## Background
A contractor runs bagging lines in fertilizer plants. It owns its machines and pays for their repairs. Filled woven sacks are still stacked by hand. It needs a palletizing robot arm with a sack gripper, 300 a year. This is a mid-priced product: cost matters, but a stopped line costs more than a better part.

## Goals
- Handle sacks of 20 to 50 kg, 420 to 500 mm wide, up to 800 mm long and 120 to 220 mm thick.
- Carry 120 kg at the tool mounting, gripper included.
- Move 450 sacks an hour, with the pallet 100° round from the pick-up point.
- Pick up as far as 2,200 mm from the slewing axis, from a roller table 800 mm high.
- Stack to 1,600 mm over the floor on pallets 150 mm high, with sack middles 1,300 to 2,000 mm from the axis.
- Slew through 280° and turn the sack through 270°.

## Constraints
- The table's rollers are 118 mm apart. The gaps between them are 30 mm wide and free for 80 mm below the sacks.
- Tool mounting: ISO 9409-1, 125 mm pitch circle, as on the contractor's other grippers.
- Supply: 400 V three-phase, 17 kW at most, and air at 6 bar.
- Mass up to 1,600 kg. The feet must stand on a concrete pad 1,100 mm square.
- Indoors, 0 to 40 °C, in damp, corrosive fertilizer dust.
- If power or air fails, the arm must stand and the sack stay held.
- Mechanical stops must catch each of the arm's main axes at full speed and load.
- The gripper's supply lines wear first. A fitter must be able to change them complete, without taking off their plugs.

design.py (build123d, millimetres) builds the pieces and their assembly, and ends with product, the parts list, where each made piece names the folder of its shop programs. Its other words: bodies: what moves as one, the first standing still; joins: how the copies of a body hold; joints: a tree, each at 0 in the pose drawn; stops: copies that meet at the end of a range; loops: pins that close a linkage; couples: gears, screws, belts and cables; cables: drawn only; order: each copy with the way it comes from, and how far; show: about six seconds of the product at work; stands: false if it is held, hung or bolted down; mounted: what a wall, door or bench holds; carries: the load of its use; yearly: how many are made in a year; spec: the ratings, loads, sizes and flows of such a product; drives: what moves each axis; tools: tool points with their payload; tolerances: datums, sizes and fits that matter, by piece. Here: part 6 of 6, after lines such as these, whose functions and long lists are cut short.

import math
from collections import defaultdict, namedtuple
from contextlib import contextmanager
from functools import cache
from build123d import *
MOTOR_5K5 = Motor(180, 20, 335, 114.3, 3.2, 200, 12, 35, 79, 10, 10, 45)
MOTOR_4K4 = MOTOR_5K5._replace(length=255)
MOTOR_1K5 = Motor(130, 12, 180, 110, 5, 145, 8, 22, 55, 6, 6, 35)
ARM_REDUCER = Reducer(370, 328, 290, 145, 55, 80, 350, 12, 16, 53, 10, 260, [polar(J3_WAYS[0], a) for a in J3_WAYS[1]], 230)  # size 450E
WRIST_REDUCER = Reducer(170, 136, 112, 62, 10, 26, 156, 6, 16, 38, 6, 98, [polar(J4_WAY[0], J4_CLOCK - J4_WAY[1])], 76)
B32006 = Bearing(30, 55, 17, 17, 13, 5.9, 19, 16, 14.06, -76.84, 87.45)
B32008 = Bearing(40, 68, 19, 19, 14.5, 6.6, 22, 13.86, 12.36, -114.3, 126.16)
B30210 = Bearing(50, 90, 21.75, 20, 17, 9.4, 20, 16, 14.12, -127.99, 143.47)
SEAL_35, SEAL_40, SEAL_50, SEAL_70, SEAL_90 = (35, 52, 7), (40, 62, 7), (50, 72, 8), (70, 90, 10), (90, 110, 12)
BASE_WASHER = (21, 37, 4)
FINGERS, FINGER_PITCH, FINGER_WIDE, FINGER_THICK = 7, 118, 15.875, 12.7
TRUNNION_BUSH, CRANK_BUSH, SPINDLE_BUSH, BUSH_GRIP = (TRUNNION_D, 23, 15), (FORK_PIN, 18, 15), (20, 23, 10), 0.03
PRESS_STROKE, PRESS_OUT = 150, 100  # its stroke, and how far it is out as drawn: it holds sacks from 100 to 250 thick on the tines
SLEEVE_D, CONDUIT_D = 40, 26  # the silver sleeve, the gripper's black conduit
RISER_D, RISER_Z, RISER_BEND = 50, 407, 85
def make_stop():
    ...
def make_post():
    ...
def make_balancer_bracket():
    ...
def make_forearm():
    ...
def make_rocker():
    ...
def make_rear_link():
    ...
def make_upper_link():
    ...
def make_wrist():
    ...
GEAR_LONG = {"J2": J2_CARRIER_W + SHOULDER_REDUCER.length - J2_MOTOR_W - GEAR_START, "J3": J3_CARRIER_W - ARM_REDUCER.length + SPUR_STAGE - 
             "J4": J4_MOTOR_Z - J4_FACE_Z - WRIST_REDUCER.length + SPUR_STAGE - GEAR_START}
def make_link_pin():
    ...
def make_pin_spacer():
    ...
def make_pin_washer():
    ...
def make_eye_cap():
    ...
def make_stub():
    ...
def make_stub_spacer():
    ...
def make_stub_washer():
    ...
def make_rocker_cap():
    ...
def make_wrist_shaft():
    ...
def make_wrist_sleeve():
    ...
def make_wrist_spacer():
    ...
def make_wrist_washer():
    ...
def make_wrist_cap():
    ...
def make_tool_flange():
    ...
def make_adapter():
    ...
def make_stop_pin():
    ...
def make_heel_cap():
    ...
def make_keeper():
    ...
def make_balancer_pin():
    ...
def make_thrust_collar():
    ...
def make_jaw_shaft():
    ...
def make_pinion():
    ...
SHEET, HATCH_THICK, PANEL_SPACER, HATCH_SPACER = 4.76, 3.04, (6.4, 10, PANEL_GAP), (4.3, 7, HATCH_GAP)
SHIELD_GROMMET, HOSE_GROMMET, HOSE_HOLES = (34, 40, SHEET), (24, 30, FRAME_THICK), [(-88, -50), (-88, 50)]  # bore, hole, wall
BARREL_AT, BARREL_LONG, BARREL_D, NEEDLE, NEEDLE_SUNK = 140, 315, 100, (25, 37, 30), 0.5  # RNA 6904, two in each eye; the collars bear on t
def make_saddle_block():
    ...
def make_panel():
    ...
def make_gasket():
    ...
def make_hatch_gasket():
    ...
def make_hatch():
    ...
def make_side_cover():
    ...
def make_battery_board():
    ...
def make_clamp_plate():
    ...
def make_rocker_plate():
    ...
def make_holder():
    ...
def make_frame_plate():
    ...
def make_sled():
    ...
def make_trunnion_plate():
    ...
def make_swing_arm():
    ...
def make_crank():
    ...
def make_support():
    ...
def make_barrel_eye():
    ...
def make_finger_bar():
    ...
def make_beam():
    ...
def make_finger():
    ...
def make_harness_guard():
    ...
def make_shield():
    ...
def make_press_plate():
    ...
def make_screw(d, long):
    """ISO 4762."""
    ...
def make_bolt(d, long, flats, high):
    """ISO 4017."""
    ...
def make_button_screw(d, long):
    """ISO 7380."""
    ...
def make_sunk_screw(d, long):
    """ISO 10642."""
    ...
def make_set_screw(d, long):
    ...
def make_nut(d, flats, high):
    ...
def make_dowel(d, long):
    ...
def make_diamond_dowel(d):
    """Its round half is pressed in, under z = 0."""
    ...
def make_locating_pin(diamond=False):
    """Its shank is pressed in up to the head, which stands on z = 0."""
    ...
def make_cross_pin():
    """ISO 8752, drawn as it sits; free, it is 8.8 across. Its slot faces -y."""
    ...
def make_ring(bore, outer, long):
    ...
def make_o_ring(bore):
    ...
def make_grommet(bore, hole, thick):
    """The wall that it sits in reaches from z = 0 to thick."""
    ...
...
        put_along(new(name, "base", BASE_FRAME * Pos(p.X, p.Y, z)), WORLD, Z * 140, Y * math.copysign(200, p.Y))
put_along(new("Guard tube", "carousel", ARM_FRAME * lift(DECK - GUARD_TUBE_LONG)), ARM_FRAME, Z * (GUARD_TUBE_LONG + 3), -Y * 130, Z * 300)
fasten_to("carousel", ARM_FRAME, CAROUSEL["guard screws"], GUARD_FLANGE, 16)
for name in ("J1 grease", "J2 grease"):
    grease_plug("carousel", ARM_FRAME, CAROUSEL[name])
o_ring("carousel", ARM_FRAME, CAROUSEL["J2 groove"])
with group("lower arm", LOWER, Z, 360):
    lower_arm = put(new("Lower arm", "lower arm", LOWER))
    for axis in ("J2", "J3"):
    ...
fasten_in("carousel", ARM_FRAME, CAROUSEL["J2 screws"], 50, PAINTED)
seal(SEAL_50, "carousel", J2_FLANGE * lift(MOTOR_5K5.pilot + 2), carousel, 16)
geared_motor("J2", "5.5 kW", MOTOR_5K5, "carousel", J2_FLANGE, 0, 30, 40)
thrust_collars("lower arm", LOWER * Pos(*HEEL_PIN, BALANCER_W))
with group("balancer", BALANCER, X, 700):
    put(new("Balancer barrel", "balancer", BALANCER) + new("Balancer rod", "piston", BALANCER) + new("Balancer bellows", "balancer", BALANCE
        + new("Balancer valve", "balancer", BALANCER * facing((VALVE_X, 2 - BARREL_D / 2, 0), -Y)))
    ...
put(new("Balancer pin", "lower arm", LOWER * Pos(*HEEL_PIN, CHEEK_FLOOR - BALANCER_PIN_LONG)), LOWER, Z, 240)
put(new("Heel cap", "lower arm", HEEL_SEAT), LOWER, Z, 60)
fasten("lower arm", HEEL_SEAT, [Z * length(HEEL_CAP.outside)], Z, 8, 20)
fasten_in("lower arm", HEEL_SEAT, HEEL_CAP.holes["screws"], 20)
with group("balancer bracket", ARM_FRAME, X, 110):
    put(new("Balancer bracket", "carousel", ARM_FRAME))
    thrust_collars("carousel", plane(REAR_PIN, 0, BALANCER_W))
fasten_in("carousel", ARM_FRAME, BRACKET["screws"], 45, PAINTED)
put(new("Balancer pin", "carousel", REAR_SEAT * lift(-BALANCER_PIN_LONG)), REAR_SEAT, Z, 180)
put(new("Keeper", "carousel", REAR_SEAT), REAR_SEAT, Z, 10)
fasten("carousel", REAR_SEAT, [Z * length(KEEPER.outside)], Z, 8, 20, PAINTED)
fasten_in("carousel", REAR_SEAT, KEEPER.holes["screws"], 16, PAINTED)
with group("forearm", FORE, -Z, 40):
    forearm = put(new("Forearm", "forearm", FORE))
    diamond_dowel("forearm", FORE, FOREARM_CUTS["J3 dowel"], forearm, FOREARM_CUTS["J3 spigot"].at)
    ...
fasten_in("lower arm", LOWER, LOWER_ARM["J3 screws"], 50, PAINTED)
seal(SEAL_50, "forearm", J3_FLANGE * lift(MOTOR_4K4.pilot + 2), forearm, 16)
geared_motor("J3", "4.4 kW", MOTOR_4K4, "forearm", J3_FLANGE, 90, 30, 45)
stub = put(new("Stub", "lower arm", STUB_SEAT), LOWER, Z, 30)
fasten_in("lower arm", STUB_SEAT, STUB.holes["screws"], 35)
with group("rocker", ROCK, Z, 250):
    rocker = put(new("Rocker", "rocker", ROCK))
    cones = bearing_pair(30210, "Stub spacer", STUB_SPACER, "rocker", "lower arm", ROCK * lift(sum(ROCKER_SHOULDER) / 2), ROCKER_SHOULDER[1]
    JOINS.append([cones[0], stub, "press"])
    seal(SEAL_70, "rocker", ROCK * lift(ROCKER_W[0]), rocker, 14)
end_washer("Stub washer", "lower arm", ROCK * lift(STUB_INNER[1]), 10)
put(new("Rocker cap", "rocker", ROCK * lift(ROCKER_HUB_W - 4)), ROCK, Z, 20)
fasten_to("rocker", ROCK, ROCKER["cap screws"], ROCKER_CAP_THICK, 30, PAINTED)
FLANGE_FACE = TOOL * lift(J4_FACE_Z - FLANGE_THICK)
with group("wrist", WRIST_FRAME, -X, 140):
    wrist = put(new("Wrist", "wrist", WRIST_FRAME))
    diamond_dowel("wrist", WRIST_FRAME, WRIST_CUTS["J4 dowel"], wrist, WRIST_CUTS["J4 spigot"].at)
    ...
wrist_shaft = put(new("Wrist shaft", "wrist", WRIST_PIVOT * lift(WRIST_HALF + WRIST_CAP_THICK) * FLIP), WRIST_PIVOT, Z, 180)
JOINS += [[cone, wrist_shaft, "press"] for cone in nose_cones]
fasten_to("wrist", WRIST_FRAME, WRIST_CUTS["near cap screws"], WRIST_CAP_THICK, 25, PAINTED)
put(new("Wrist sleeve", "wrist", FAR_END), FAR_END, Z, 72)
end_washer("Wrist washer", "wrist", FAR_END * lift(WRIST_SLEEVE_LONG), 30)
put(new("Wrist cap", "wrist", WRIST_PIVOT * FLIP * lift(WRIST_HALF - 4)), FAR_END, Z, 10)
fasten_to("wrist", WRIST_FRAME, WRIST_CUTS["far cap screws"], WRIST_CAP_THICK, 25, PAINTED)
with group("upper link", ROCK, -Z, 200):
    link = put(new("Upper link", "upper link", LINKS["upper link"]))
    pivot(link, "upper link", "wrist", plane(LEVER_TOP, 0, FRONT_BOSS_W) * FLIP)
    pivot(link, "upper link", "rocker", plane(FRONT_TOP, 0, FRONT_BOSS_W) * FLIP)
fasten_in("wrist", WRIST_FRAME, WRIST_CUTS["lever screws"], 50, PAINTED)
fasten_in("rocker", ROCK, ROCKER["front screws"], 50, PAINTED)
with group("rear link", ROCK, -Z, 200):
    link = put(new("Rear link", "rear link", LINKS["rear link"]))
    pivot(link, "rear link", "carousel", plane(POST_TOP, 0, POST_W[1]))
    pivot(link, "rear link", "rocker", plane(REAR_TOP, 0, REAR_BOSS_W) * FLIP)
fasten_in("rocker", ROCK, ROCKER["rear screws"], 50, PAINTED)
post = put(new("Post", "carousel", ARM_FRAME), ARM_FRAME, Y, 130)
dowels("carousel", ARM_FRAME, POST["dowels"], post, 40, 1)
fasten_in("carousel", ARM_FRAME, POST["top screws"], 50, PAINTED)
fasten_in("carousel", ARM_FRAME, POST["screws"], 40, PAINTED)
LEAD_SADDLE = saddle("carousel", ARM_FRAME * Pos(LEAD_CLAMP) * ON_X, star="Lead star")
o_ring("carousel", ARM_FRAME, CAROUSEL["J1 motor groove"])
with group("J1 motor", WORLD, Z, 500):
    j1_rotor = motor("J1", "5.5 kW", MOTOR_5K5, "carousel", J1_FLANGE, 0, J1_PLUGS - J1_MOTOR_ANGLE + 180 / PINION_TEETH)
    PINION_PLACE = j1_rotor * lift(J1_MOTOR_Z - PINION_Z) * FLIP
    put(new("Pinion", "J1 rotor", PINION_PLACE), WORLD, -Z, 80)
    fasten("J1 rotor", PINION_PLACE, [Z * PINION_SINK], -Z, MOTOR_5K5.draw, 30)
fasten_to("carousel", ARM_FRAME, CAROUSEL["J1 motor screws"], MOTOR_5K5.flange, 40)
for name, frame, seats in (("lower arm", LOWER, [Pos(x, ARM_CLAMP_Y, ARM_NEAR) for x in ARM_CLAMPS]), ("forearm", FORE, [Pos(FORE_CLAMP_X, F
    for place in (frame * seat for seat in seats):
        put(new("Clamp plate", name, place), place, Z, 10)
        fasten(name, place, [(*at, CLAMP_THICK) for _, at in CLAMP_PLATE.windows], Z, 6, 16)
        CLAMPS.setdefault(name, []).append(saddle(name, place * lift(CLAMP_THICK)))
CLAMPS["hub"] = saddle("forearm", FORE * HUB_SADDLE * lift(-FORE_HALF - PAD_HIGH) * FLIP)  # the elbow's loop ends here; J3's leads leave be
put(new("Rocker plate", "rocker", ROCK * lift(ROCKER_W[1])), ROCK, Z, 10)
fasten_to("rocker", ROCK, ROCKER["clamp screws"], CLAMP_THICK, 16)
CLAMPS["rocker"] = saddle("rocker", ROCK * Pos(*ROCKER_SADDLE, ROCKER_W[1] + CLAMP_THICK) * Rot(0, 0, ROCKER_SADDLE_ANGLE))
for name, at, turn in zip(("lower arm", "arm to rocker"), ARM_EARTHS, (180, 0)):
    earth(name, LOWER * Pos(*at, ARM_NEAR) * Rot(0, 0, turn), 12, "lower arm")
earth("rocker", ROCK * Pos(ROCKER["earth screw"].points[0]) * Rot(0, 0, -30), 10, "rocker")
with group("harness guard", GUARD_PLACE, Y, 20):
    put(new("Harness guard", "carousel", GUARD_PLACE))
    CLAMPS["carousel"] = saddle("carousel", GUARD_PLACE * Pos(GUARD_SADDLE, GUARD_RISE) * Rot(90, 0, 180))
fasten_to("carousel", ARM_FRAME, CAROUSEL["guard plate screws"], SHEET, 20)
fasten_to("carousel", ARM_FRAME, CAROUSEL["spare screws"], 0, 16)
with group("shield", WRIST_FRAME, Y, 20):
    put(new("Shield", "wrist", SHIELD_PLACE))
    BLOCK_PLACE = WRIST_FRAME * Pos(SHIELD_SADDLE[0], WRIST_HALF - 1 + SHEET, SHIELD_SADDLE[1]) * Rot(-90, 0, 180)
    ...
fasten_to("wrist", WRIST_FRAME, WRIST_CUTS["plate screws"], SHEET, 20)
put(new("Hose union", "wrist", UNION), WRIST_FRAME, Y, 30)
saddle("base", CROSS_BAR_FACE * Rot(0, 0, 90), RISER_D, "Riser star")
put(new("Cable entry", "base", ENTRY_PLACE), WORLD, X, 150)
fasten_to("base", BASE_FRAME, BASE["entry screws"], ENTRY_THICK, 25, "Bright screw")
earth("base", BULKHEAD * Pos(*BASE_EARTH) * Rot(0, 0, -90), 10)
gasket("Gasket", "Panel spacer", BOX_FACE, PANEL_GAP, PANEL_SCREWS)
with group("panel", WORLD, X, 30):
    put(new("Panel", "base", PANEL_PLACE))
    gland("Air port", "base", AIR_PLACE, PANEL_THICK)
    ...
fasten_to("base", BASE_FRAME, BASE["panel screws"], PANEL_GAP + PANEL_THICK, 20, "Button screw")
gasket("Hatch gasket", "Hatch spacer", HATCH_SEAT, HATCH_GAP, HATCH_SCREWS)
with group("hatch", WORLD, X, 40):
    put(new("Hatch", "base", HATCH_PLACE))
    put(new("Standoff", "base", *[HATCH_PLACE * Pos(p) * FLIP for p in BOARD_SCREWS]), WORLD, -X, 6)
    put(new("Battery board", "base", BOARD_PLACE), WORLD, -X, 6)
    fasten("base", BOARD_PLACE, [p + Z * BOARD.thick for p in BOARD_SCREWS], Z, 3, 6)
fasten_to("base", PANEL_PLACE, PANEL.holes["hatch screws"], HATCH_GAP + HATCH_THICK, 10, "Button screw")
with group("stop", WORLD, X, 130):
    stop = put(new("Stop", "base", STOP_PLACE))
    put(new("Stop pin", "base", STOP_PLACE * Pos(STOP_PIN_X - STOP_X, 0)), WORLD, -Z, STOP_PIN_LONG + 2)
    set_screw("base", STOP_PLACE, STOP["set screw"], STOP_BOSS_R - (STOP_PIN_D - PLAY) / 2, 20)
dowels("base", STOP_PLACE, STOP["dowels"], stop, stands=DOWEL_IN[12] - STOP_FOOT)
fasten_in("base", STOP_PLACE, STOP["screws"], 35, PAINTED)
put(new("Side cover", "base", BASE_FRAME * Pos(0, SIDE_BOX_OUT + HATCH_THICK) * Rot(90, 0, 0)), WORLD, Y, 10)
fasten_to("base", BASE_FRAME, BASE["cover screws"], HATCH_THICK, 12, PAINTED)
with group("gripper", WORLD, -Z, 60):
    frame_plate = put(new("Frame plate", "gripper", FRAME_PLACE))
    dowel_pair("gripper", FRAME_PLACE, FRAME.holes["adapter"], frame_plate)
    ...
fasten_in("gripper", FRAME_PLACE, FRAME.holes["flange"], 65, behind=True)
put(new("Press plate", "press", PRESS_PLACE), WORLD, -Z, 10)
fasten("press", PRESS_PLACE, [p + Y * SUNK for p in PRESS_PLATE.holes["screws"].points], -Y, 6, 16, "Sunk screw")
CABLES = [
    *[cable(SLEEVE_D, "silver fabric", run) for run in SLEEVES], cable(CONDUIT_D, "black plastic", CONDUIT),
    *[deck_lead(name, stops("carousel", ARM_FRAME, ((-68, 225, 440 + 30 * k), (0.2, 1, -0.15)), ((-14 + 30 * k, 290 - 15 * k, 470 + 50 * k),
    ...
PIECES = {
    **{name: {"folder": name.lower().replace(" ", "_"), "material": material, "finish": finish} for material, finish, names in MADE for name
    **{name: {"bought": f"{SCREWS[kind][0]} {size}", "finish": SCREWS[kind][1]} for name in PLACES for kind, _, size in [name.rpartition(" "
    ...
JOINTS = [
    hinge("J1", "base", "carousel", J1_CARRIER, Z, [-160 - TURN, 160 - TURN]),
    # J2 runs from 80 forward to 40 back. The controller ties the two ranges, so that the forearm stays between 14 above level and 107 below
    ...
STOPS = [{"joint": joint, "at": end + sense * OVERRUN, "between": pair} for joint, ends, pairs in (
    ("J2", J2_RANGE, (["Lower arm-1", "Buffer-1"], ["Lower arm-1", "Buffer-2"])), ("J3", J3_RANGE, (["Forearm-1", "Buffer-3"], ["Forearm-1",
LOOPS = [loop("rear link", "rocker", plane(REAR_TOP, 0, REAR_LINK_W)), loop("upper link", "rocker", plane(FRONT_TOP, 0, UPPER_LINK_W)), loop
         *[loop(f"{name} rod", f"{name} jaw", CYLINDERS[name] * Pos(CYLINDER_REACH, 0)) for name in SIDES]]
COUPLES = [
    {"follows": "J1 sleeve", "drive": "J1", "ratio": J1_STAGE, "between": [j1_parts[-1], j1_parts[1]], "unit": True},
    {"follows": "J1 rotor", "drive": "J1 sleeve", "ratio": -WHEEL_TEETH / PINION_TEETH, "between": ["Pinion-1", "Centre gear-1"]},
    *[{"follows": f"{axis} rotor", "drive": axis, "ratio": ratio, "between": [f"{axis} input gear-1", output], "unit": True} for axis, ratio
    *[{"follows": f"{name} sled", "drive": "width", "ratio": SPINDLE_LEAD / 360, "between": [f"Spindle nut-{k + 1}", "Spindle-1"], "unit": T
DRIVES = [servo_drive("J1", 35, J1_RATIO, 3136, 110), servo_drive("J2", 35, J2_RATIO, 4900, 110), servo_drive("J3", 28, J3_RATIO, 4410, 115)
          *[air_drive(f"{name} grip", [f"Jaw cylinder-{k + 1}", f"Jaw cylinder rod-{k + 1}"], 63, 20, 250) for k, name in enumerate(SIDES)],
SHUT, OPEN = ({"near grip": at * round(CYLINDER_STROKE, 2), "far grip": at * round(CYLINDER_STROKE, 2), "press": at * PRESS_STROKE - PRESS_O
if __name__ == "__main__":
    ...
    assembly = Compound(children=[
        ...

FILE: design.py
        *[at * make_motor_housing(MOTOR_5K5) for at in PLACES["Motor housing 5.5 kW"]],  # Motor housing 5.5 kW
        *[at * make_motor_brake(MOTOR_5K5) for at in PLACES["Motor brake 5.5 kW"]],  # Motor brake 5.5 kW
        *[at * make_motor_encoder(MOTOR_5K5) for at in PLACES["Motor encoder 5.5 kW"]],  # Motor encoder 5.5 kW
        *[at * make_motor_bearing(MOTOR_5K5) for at in PLACES["Motor bearing 5.5 kW"]],  # Motor bearing 5.5 kW
        *[at * make_motor_plug() for at in PLACES["Motor plug 5.5 kW"]],  # Motor plug 5.5 kW
        *[at * make_motor_plug(M40) for at in PLACES["Motor power plug 5.5 kW"]],  # Motor power plug 5.5 kW
        *[at * make_input_gear(ARM_REDUCER, MOTOR_5K5, GEAR_LONG["J2"]) for at in PLACES["J2 input gear"]],  # J2 input gear
        *[at * make_ring(*BONDED_SEAL[10]) for at in PLACES["Bonded seal 10"]],  # Bonded seal 10
        *[at * make_balancer_barrel() for at in PLACES["Balancer barrel"]],  # Balancer barrel
        *[at * make_balancer_rod() for at in PLACES["Balancer rod"]],  # Balancer rod
        *[at * make_bellows() for at in PLACES["Balancer bellows"]],  # Balancer bellows
        *[at * make_bellows_clip() for at in PLACES["Bellows clip"]],  # Bellows clip
        *[at * make_balancer_valve() for at in PLACES["Balancer valve"]],  # Balancer valve
        *[at * make_barrel_eye() for at in PLACES["Barrel eye"]],  # Barrel eye
        *[at * make_ring(*NEEDLE) for at in PLACES["Needle bearing"]],  # Needle bearing
        *[at * make_balancer_pin() for at in PLACES["Balancer pin"]],  # Balancer pin
        *[at * make_thrust_collar() for at in PLACES["Thrust collar"]],  # Thrust collar
        *[at * make_heel_cap() for at in PLACES["Heel cap"]],  # Heel cap
        *[at * make_balancer_bracket() for at in PLACES["Balancer bracket"]],  # Balancer bracket
        *[at * make_keeper() for at in PLACES["Keeper"]],  # Keeper
        *[at * make_forearm() for at in PLACES["Forearm"]],  # Forearm
        *[at * make_outer_ring(B32008) for at in PLACES["Outer ring 32008"]],  # Outer ring 32008
        *[at * make_inner_ring(B32008) for at in PLACES["Inner ring 32008"]],  # Inner ring 32008
        *[at * make_motor_stator(MOTOR_4K4) for at in PLACES["Motor stator 4.4 kW"]],  # Motor stator 4.4 kW
        *[at * make_motor_rotor(MOTOR_4K4) for at in PLACES["Motor rotor 4.4 kW"]],  # Motor rotor 4.4 kW
        *[at * make_motor_housing(MOTOR_4K4) for at in PLACES["Motor housing 4.4 kW"]],  # Motor housing 4.4 kW
        *[at * make_motor_brake(MOTOR_4K4) for at in PLACES["Motor brake 4.4 kW"]],  # Motor brake 4.4 kW
        *[at * make_motor_encoder(MOTOR_4K4) for at in PLACES["Motor encoder 4.4 kW"]],  # Motor encoder 4.4 kW
        *[at * make_motor_bearing(MOTOR_4K4) for at in PLACES["Motor bearing 4.4 kW"]],  # Motor bearing 4.4 kW
        *[at * make_motor_plug() for at in PLACES["Motor plug 4.4 kW"]],  # Motor plug 4.4 kW
        *[at * make_motor_plug(M40) for at in PLACES["Motor power plug 4.4 kW"]],  # Motor power plug 4.4 kW
        *[at * make_input_gear(ARM_REDUCER, MOTOR_4K4, GEAR_LONG["J3"]) for at in PLACES["J3 input gear"]],  # J3 input gear
        *[at * make_stub() for at in PLACES["Stub"]],  # Stub
        *[at * make_rocker() for at in PLACES["Rocker"]],  # Rocker
        *[at * make_outer_ring(B30210) for at in PLACES["Outer ring 30210"]],  # Outer ring 30210
        *[at * make_inner_ring(B30210) for at in PLACES["Inner ring 30210"]],  # Inner ring 30210
        *[at * make_seal(*SEAL_70) for at in PLACES["Seal 70"]],  # Seal 70
        *[at * make_stub_spacer() for at in PLACES["Stub spacer"]],  # Stub spacer
        *[at * make_stub_washer() for at in PLACES["Stub washer"]],  # Stub washer
        *[at * make_rocker_cap() for at in PLACES["Rocker cap"]],  # Rocker cap
        *[at * make_wrist() for at in PLACES["Wrist"]],  # Wrist
        *[at * make_reducer_case(WRIST_REDUCER) for at in PLACES["Wrist reducer case"]],  # Wrist reducer case
        *[at * make_reducer_carrier(WRIST_REDUCER) for at in PLACES["Wrist reducer carrier"]],  # Wrist reducer carrier
        *[at * make_reducer_bearing(WRIST_REDUCER) for at in PLACES["Wrist reducer bearing"]],  # Wrist reducer bearing
        *[at * make_reducer_seal(WRIST_REDUCER) for at in PLACES["Wrist reducer seal"]],  # Wrist reducer seal
        *[at * make_tool_flange() for at in PLACES["Tool flange"]],  # Tool flange
        *[at * make_o_ring(WRIST_REDUCER.ring) for at in PLACES["O-ring 76"]],  # O-ring 76
        *[at * make_dowel(10, 60) for at in PLACES["Flange dowel"]],  # Flange dowel
        *[at * make_dowel(6, 20) for at in PLACES["Dowel 6x20"]],  # Dowel 6x20
        *[at * make_dowel(10, 30) for at in PLACES["Dowel 10x30"]],  # Dowel 10x30
        *[at * make_dowel(10, 40) for at in PLACES["Dowel 10x40"]],  # Dowel 10x40
        *[at * make_dowel(12, 28) for at in PLACES["Dowel 12x28"]],  # Dowel 12x28
        *[at * make_diamond_dowel(6) for at in PLACES["Diamond dowel 6"]],  # Diamond dowel 6
        *[at * make_diamond_dowel(10) for at in PLACES["Diamond dowel 10"]],  # Diamond dowel 10
        *[at * make_locating_pin() for at in PLACES["Round pin"]],  # Round pin
        *[at * make_locating_pin(diamond=True) for at in PLACES["Diamond pin"]],  # Diamond pin
        *[at * make_seal(*SEAL_35) for at in PLACES["Seal 35"]],  # Seal 35
        *[at * make_motor_stator(MOTOR_1K5) for at in PLACES["Motor stator 1.5 kW"]],  # Motor stator 1.5 kW
        *[at * make_motor_rotor(MOTOR_1K5) for at in PLACES["Motor rotor 1.5 kW"]],  # Motor rotor 1.5 kW
        *[at * make_motor_housing(MOTOR_1K5) for at in PLACES["Motor housing 1.5 kW"]],  # Motor housing 1.5 kW
        *[at * make_motor_brake(MOTOR_1K5) for at in PLACES["Motor brake 1.5 kW"]],  # Motor brake 1.5 kW
        *[at * make_motor_encoder(MOTOR_1K5) for at in PLACES["Motor encoder 1.5 kW"]],  # Motor encoder 1.5 kW
        *[at * make_motor_bearing(MOTOR_1K5) for at in PLACES["Motor bearing 1.5 kW"]],  # Motor bearing 1.5 kW
        *[at * make_motor_plug() for at in PLACES["Motor plug 1.5 kW"]],  # Motor plug 1.5 kW
        *[at * make_input_gear(WRIST_REDUCER, MOTOR_1K5, GEAR_LONG["J4"]) for at in PLACES["J4 input gear"]],  # J4 input gear
        *[at * make_ring(*BONDED_SEAL[6]) for at in PLACES["Bonded seal 6"]],  # Bonded seal 6
        *[at * make_wrist_shaft() for at in PLACES["Wrist shaft"]],  # Wrist shaft
        *[at * make_wrist_sleeve() for at in PLACES["Wrist sleeve"]],  # Wrist sleeve
        *[at * make_wrist_spacer() for at in PLACES["Wrist spacer"]],  # Wrist spacer
        *[at * make_wrist_washer() for at in PLACES["Wrist washer"]],  # Wrist washer
        *[at * make_wrist_cap() for at in PLACES["Wrist cap"]],  # Wrist cap
        *[at * make_upper_link() for at in PLACES["Upper link"]],  # Upper link
        *[at * make_outer_ring(B32006) for at in PLACES["Outer ring 32006"]],  # Outer ring 32006
        *[at * make_inner_ring(B32006) for at in PLACES["Inner ring 32006"]],  # Inner ring 32006
        *[at * make_seal(*SEAL_40) for at in PLACES["Seal 40"]],  # Seal 40
        *[at * make_link_pin() for at in PLACES["Link pin"]],  # Link pin
        *[at * make_pin_spacer() for at in PLACES["Pin spacer"]],  # Pin spacer
        *[at * make_pin_washer() for at in PLACES["Pin washer"]],  # Pin washer
        *[at * make_eye_cap() for at in PLACES["Eye cap"]],  # Eye cap
        *[at * make_rear_link() for at in PLACES["Rear link"]],  # Rear link
        *[at * make_post() for at in PLACES["Post"]],  # Post
        *[at * make_saddle(CONDUIT_D) for at in PLACES["Saddle 26"]],  # Saddle 26
        *[at * make_o_ring(130) for at in PLACES["O-ring 130"]],  # O-ring 130
        *[at * make_pinion() for at in PLACES["Pinion"]],  # Pinion
        *[at * make_clamp_plate() for at in PLACES["Clamp plate"]],  # Clamp plate
        *[at * make_saddle(SLEEVE_D) for at in PLACES["Saddle 40"]],  # Saddle 40

        *[at * make_cable_star(ARM_STAR) for at in PLACES["Cable star"]],  # Cable star
        *[at * make_cable_star(DECK_STAR) for at in PLACES["Lead star"]],  # Lead star
        *[at * make_saddle(RISER_D) for at in PLACES["Saddle 50"]],  # Saddle 50
        *[at * make_cable_star(RISER_STAR, RISER_D) for at in PLACES["Riser star"]],  # Riser star
        *[at * make_saddle_block() for at in PLACES["Saddle block"]],  # Saddle block
        *[at * make_rocker_plate() for at in PLACES["Rocker plate"]],  # Rocker plate
        *[at * make_harness_guard() for at in PLACES["Harness guard"]],  # Harness guard
        *[at * make_shield() for at in PLACES["Shield"]],  # Shield
        *[at * make_gland(25, 32, 19, 30) for at in PLACES["Conduit gland"]],  # Conduit gland
        *[at * make_nut(25, 30, 5) for at in PLACES["Conduit gland nut"]],  # Conduit gland nut
        *[at * make_grommet(*SHIELD_GROMMET) for at in PLACES["Shield grommet"]],  # Shield grommet
        *[at * make_cable_coupling() for at in PLACES["Cable coupling"]],  # Cable coupling
        *[at * make_hose_union() for at in PLACES["Hose union"]],  # Hose union
        *[at * make_cable_entry() for at in PLACES["Cable entry"]],  # Cable entry
        *[at * make_ring(*TOOTH_WASHER) for at in PLACES["Tooth washer"]],  # Tooth washer
        *[at * make_ring_terminal() for at in PLACES["Ring terminal"]],  # Ring terminal
        *[at * make_gasket() for at in PLACES["Gasket"]],  # Gasket
        *[at * make_ring(*PANEL_SPACER) for at in PLACES["Panel spacer"]],  # Panel spacer
        *[at * make_panel() for at in PLACES["Panel"]],  # Panel
        *[at * make_gland(16, 19, 8, 22) for at in PLACES["Air port"]],  # Air port
        *[at * make_nut(16, 19, 5) for at in PLACES["Air port nut"]],  # Air port nut
        *[at * make_socket() for at in PLACES["Socket"]],  # Socket
        *[at * make_hood() for at in PLACES["Hood"]],  # Hood
        *[at * make_socket() for at in PLACES["Signal socket"]],  # Signal socket
        *[at * make_hood() for at in PLACES["Signal hood"]],  # Signal hood
        *[at * make_hood_gland() for at in PLACES["Hood gland"]],  # Hood gland
        *[at * make_hood_gland() for at in PLACES["Signal gland"]],  # Signal gland
        *[at * make_hatch_gasket() for at in PLACES["Hatch gasket"]],  # Hatch gasket
        *[at * make_ring(*HATCH_SPACER) for at in PLACES["Hatch spacer"]],  # Hatch spacer
        *[at * make_hatch() for at in PLACES["Hatch"]],  # Hatch
        *[at * make_standoff() for at in PLACES["Standoff"]],  # Standoff
        *[at * make_battery_board() for at in PLACES["Battery board"]],  # Battery board
        *[at * make_stop() for at in PLACES["Stop"]],  # Stop
        *[at * make_stop_pin() for at in PLACES["Stop pin"]],  # Stop pin
        *[at * make_side_cover() for at in PLACES["Side cover"]],  # Side cover
        *[at * make_frame_plate() for at in PLACES["Frame plate"]],  # Frame plate
        *[at * make_grommet(*HOSE_GROMMET) for at in PLACES["Hose grommet"]],  # Hose grommet
        *[at * make_press_body() for at in PLACES["Press cylinder"]],  # Press cylinder
        *[at * make_press_slide() for at in PLACES["Press slide"]],  # Press slide
        *[at * make_beam() for at in PLACES["Beam"]],  # Beam
        *[at * make_slot_nut(8) for at in PLACES["Slot nut M8"]],  # Slot nut M8
        *[at * make_slot_nut(6) for at in PLACES["Slot nut M6"]],  # Slot nut M6
        *[at * make_end_cap() for at in PLACES["End cap"]],  # End cap
        *[at * make_carriage() for at in PLACES["Carriage"]],  # Carriage
        *[at * make_guide_rail() for at in PLACES["Guide rail"]],  # Guide rail
        *[at * make_spindle() for at in PLACES["Spindle"]],  # Spindle
        *[at * make_collar() for at in PLACES["Collar"]],  # Collar
        *[at * make_support() for at in PLACES["Support"]],  # Support
        *[at * make_spindle_bush() for at in PLACES["Spindle bush"]],  # Spindle bush
        *[at * make_spindle_nut() for at in PLACES["Spindle nut"]],  # Spindle nut
        *[at * make_wing_screw() for at in PLACES["Wing screw"]],  # Wing screw
        *[at * make_handwheel() for at in PLACES["Handwheel"]],  # Handwheel
        *[at * make_sled() for at in PLACES["Sled"]],  # Sled
        *[at * make_jaw_shaft() for at in PLACES["Jaw shaft"]],  # Jaw shaft
        *[at * make_crank() for at in PLACES["Crank"]],  # Crank
        *[at * make_ring(*CRANK_BUSH) for at in PLACES["Crank bush"]],  # Crank bush
        *[at * make_block_housing() for at in PLACES["Pillow block"]],  # Pillow block
        *[at * make_block_ring() for at in PLACES["Pillow block ring"]],  # Pillow block ring
        *[at * make_swing_arm() for at in PLACES["Swing arm"]],  # Swing arm
        *[at * make_cross_pin() for at in PLACES["Cross pin"]],  # Cross pin
        *[at * make_ring(*BLOCK_WASHER) for at in PLACES["Block washer"]],  # Block washer
        *[at * make_finger_bar() for at in PLACES["Finger bar"]],  # Finger bar
        *[at * make_finger() for at in PLACES["Finger"]],  # Finger
        *[at * make_cylinder_barrel() for at in PLACES["Jaw cylinder"]],  # Jaw cylinder
        *[at * make_cylinder_rod() for at in PLACES["Jaw cylinder rod"]],  # Jaw cylinder rod
        *[at * make_trunnion_plate() for at in PLACES["Trunnion plate"]],  # Trunnion plate
        *[at * make_ring(*TRUNNION_BUSH) for at in PLACES["Trunnion bush"]],  # Trunnion bush
        *[at * make_shoulder_screw() for at in PLACES["Shoulder screw"]],  # Shoulder screw
        *[at * make_lock_nut() for at in PLACES["Fork nut"]],  # Fork nut
        *[at * make_valve_block() for at in PLACES["Valve block"]],  # Valve block
        *[at * make_silencer() for at in PLACES["Silencer"]],  # Silencer
        *[at * make_valve_plug() for at in PLACES["Valve plug"]],  # Valve plug
        *[at * make_valve_inlet() for at in PLACES["Valve inlet"]],  # Valve inlet
        *[at * make_holder() for at in PLACES["Holder"]],  # Holder
        *[at * make_adapter() for at in PLACES["Adapter"]],  # Adapter
        *[at * make_press_plate() for at in PLACES["Press plate"]],  # Press plate
        *[at * make_ring(*BASE_WASHER) for at in PLACES["Base washer"]],  # Base washer
        *[at * make_bolt(20, 70, 30, 12.5) for at in PLACES["Bolt M20x70"]],  # Bolt M20x70
        *[at * make_screw(5, 25) for at in PLACES["Bright screw M5x25"]],  # Bright screw M5x25
        *[at * make_screw(5, 55) for at in PLACES["Bright screw M5x55"]],  # Bright screw M5x55
        *[at * make_screw(6, 8) for at in PLACES["Bright screw M6x8"]],  # Bright screw M6x8
        *[at * make_screw(6, 10) for at in PLACES["Bright screw M6x10"]],  # Bright screw M6x10
        *[at * make_screw(6, 12) for at in PLACES["Bright screw M6x12"]],  # Bright screw M6x12
        *[at * make_screw(6, 16) for at in PLACES["Bright screw M6x16"]],  # Bright screw M6x16
        *[at * make_screw(6, 20) for at in PLACES["Bright screw M6x20"]],  # Bright screw M6x20
        *[at * make_screw(6, 25) for at in PLACES["Bright screw M6x25"]],  # Bright screw M6x25
        *[at * make_screw(6, 30) for at in PLACES["Bright screw M6x30"]],  # Bright screw M6x30
        *[at * make_screw(8, 16) for at in PLACES["Bright screw M8x16"]],  # Bright screw M8x16
        *[at * make_screw(8, 25) for at in PLACES["Bright screw M8x25"]],  # Bright screw M8x25
        *[at * make_screw(8, 30) for at in PLACES["Bright screw M8x30"]],  # Bright screw M8x30
        *[at * make_button_screw(4, 10) for at in PLACES["Button screw M4x10"]],  # Button screw M4x10
        *[at * make_button_screw(6, 20) for at in PLACES["Button screw M6x20"]],  # Button screw M6x20
        *[at * make_screw(5, 12) for at in PLACES["Painted screw M5x12"]],  # Painted screw M5x12
        *[at * make_screw(6, 16) for at in PLACES["Painted screw M6x16"]],  # Painted screw M6x16
        *[at * make_screw(6, 20) for at in PLACES["Painted screw M6x20"]],  # Painted screw M6x20
        *[at * make_screw(6, 25) for at in PLACES["Painted screw M6x25"]],  # Painted screw M6x25
        *[at * make_screw(6, 30) for at in PLACES["Painted screw M6x30"]],  # Painted screw M6x30
        *[at * make_screw(6, 50) for at in PLACES["Painted screw M6x50"]],  # Painted screw M6x50
        *[at * make_screw(8, 20) for at in PLACES["Painted screw M8x20"]],  # Painted screw M8x20
        *[at * make_screw(12, 35) for at in PLACES["Painted screw M12x35"]],  # Painted screw M12x35
        *[at * make_screw(12, 40) for at in PLACES["Painted screw M12x40"]],  # Painted screw M12x40
        *[at * make_screw(12, 45) for at in PLACES["Painted screw M12x45"]],  # Painted screw M12x45
        *[at * make_screw(12, 50) for at in PLACES["Painted screw M12x50"]],  # Painted screw M12x50
        *[at * make_screw(3, 6) for at in PLACES["Screw M3x6"]],  # Screw M3x6
        *[at * make_screw(4, 8) for at in PLACES["Screw M4x8"]],  # Screw M4x8
        *[at * make_screw(4, 35) for at in PLACES["Screw M4x35"]],  # Screw M4x35
        *[at * make_screw(5, 10) for at in PLACES["Screw M5x10"]],  # Screw M5x10
        *[at * make_screw(5, 16) for at in PLACES["Screw M5x16"]],  # Screw M5x16
        *[at * make_screw(6, 16) for at in PLACES["Screw M6x16"]],  # Screw M6x16
        *[at * make_screw(6, 20) for at in PLACES["Screw M6x20"]],  # Screw M6x20
        *[at * make_screw(6, 30) for at in PLACES["Screw M6x30"]],  # Screw M6x30
        *[at * make_screw(8, 12) for at in PLACES["Screw M8x12"]],  # Screw M8x12
        *[at * make_screw(8, 20) for at in PLACES["Screw M8x20"]],  # Screw M8x20
        *[at * make_screw(8, 25) for at in PLACES["Screw M8x25"]],  # Screw M8x25
        *[at * make_screw(8, 30) for at in PLACES["Screw M8x30"]],  # Screw M8x30
        *[at * make_screw(10, 12) for at in PLACES["Screw M10x12"]],  # Screw M10x12
        *[at * make_screw(10, 25) for at in PLACES["Screw M10x25"]],  # Screw M10x25
        *[at * make_screw(10, 30) for at in PLACES["Screw M10x30"]],  # Screw M10x30
        *[at * make_screw(10, 35) for at in PLACES["Screw M10x35"]],  # Screw M10x35
        *[at * make_screw(10, 65) for at in PLACES["Screw M10x65"]],  # Screw M10x65
        *[at * make_screw(12, 16) for at in PLACES["Screw M12x16"]],  # Screw M12x16
        *[at * make_screw(12, 40) for at in PLACES["Screw M12x40"]],  # Screw M12x40
        *[at * make_screw(12, 45) for at in PLACES["Screw M12x45"]],  # Screw M12x45
        *[at * make_screw(12, 50) for at in PLACES["Screw M12x50"]],  # Screw M12x50
        *[at * make_screw(16, 170) for at in PLACES["Screw M16x170"]],  # Screw M16x170
        *[at * make_set_screw(6, 6) for at in PLACES["Set screw M6x6"]],  # Set screw M6x6
        *[at * make_set_screw(6, 8) for at in PLACES["Set screw M6x8"]],  # Set screw M6x8
        *[at * make_set_screw(6, 10) for at in PLACES["Set screw M6x10"]],  # Set screw M6x10
        *[at * make_set_screw(6, 20) for at in PLACES["Set screw M6x20"]],  # Set screw M6x20
        *[at * make_sunk_screw(6, 16) for at in PLACES["Sunk screw M6x16"]],  # Sunk screw M6x16
    ])

product = {
    "name": "Four-axis bag palletizer, 120 kg, with sack gripper", "yearly": 300,
    "pieces": PIECES, "bodies": dict(BODIES), "joins": JOINS, "joints": JOINTS, "stops": STOPS, "loops": LOOPS, "couples": COUPLES, "drives": DRIVES,
    "tools": [{"on": "Tool flange-1", "at": point(FLANGE_FACE, 0, 0, 0), "payload_kg": 120}],  # the flange's rating, of which this gripper takes 69 kg
    "carries": [{"on": [f"Finger-{k + 1}" for k in range(2 * FINGERS)], "newtons": 490}],  # a sack of 50 kg
    # Rails, all from the cabinet through two keyed sockets on the base, one for power and one for signals; the cabinet takes 3 x 380 V, 32 A, and has the main breaker and a fuse for each drive and each 24 V rail.
    #   Earth, 6 mm2, from the power socket to a screw each on the base, the panel and the lower arm, and from there to the rocker; carousel, forearm and wrist have it by the earth core of the motor that they carry.
    #   Servo drives, 400 V, on 70 A contacts and M40 plugs (70 A): J1 and J2 21 A (56 A peak) on screened 4 x 6 mm2, J3 16.5 A (42 A peak) on 4 x 4; bundled at 40 C these carry 24 and 19 A without end.
    #   J4 5.4 A (17 A peak) on 4 x 1.5 and an M23 plug (30 A). Each motor's cable has two pairs of 0.75 besides.
    #   Brakes, 24 V, 1.2 A each (J4 0.5 A): the drives' brake relays, on one of these pairs. Thermal protectors: the drives' inputs, on the other.
    #   Encoders, 5 V, 0.15 A each: the drives' encoder inputs, on one screened 3-pair cable each; the third pair brings 3.6 V from the battery board, behind its fuse. Each axis is zeroed by a pin in its two mastering holes.
    #   Gripper, 24 V, 1 A: six valve coils on PLC outputs, six cylinder switches and the pressure switch on PLC inputs, in one 18-core cable with a coupling at the wrist and a plug at the valve block,
    #   and a 4-core lead from there to each cylinder. Air, 6 bar, in an 8 mm hose with push-in fittings at the same two places.
    #   The stop buttons and the fence's switch are wired in the cabinet: they cut the drives' torque and drop the brakes; the bistable valves keep the sack.
    "cables": CABLES, "order": STEPS[0],
    # Both dowels of the stop, and of the post, take shear: each is screwed to its bare casting, reamed with it, and kept with it as a pair
    "tolerances": {"together": [["Base", "Stop"], ["Carousel", "Post"]]},
    "show": [{"move": {"J2": -8, "J3": -16, "press": -PRESS_OUT}, "seconds": 1}, {"move": SHUT, "seconds": 0.6}, {"move": {"J2": 12, "J3": 0}, "seconds": 0.9}, {"move": {"J1": 100, "J4": -100}, "seconds": 1.4},
             {"move": {"J2": -30, "J3": -8}, "seconds": 1}, {"move": OPEN, "seconds": 0.5}, {"move": {"J1": 0, "J2": 0, "J3": 0, "J4": 0, "press": 0}, "seconds": 1.6}],
    "stands": False, "mounted": feet + anchors,
    "spec": {"grams": 1234000, "volts": 400, "watts": 17000},  # estimated: arm 910 kg, gripper 69 kg, pedestal 255 kg
}
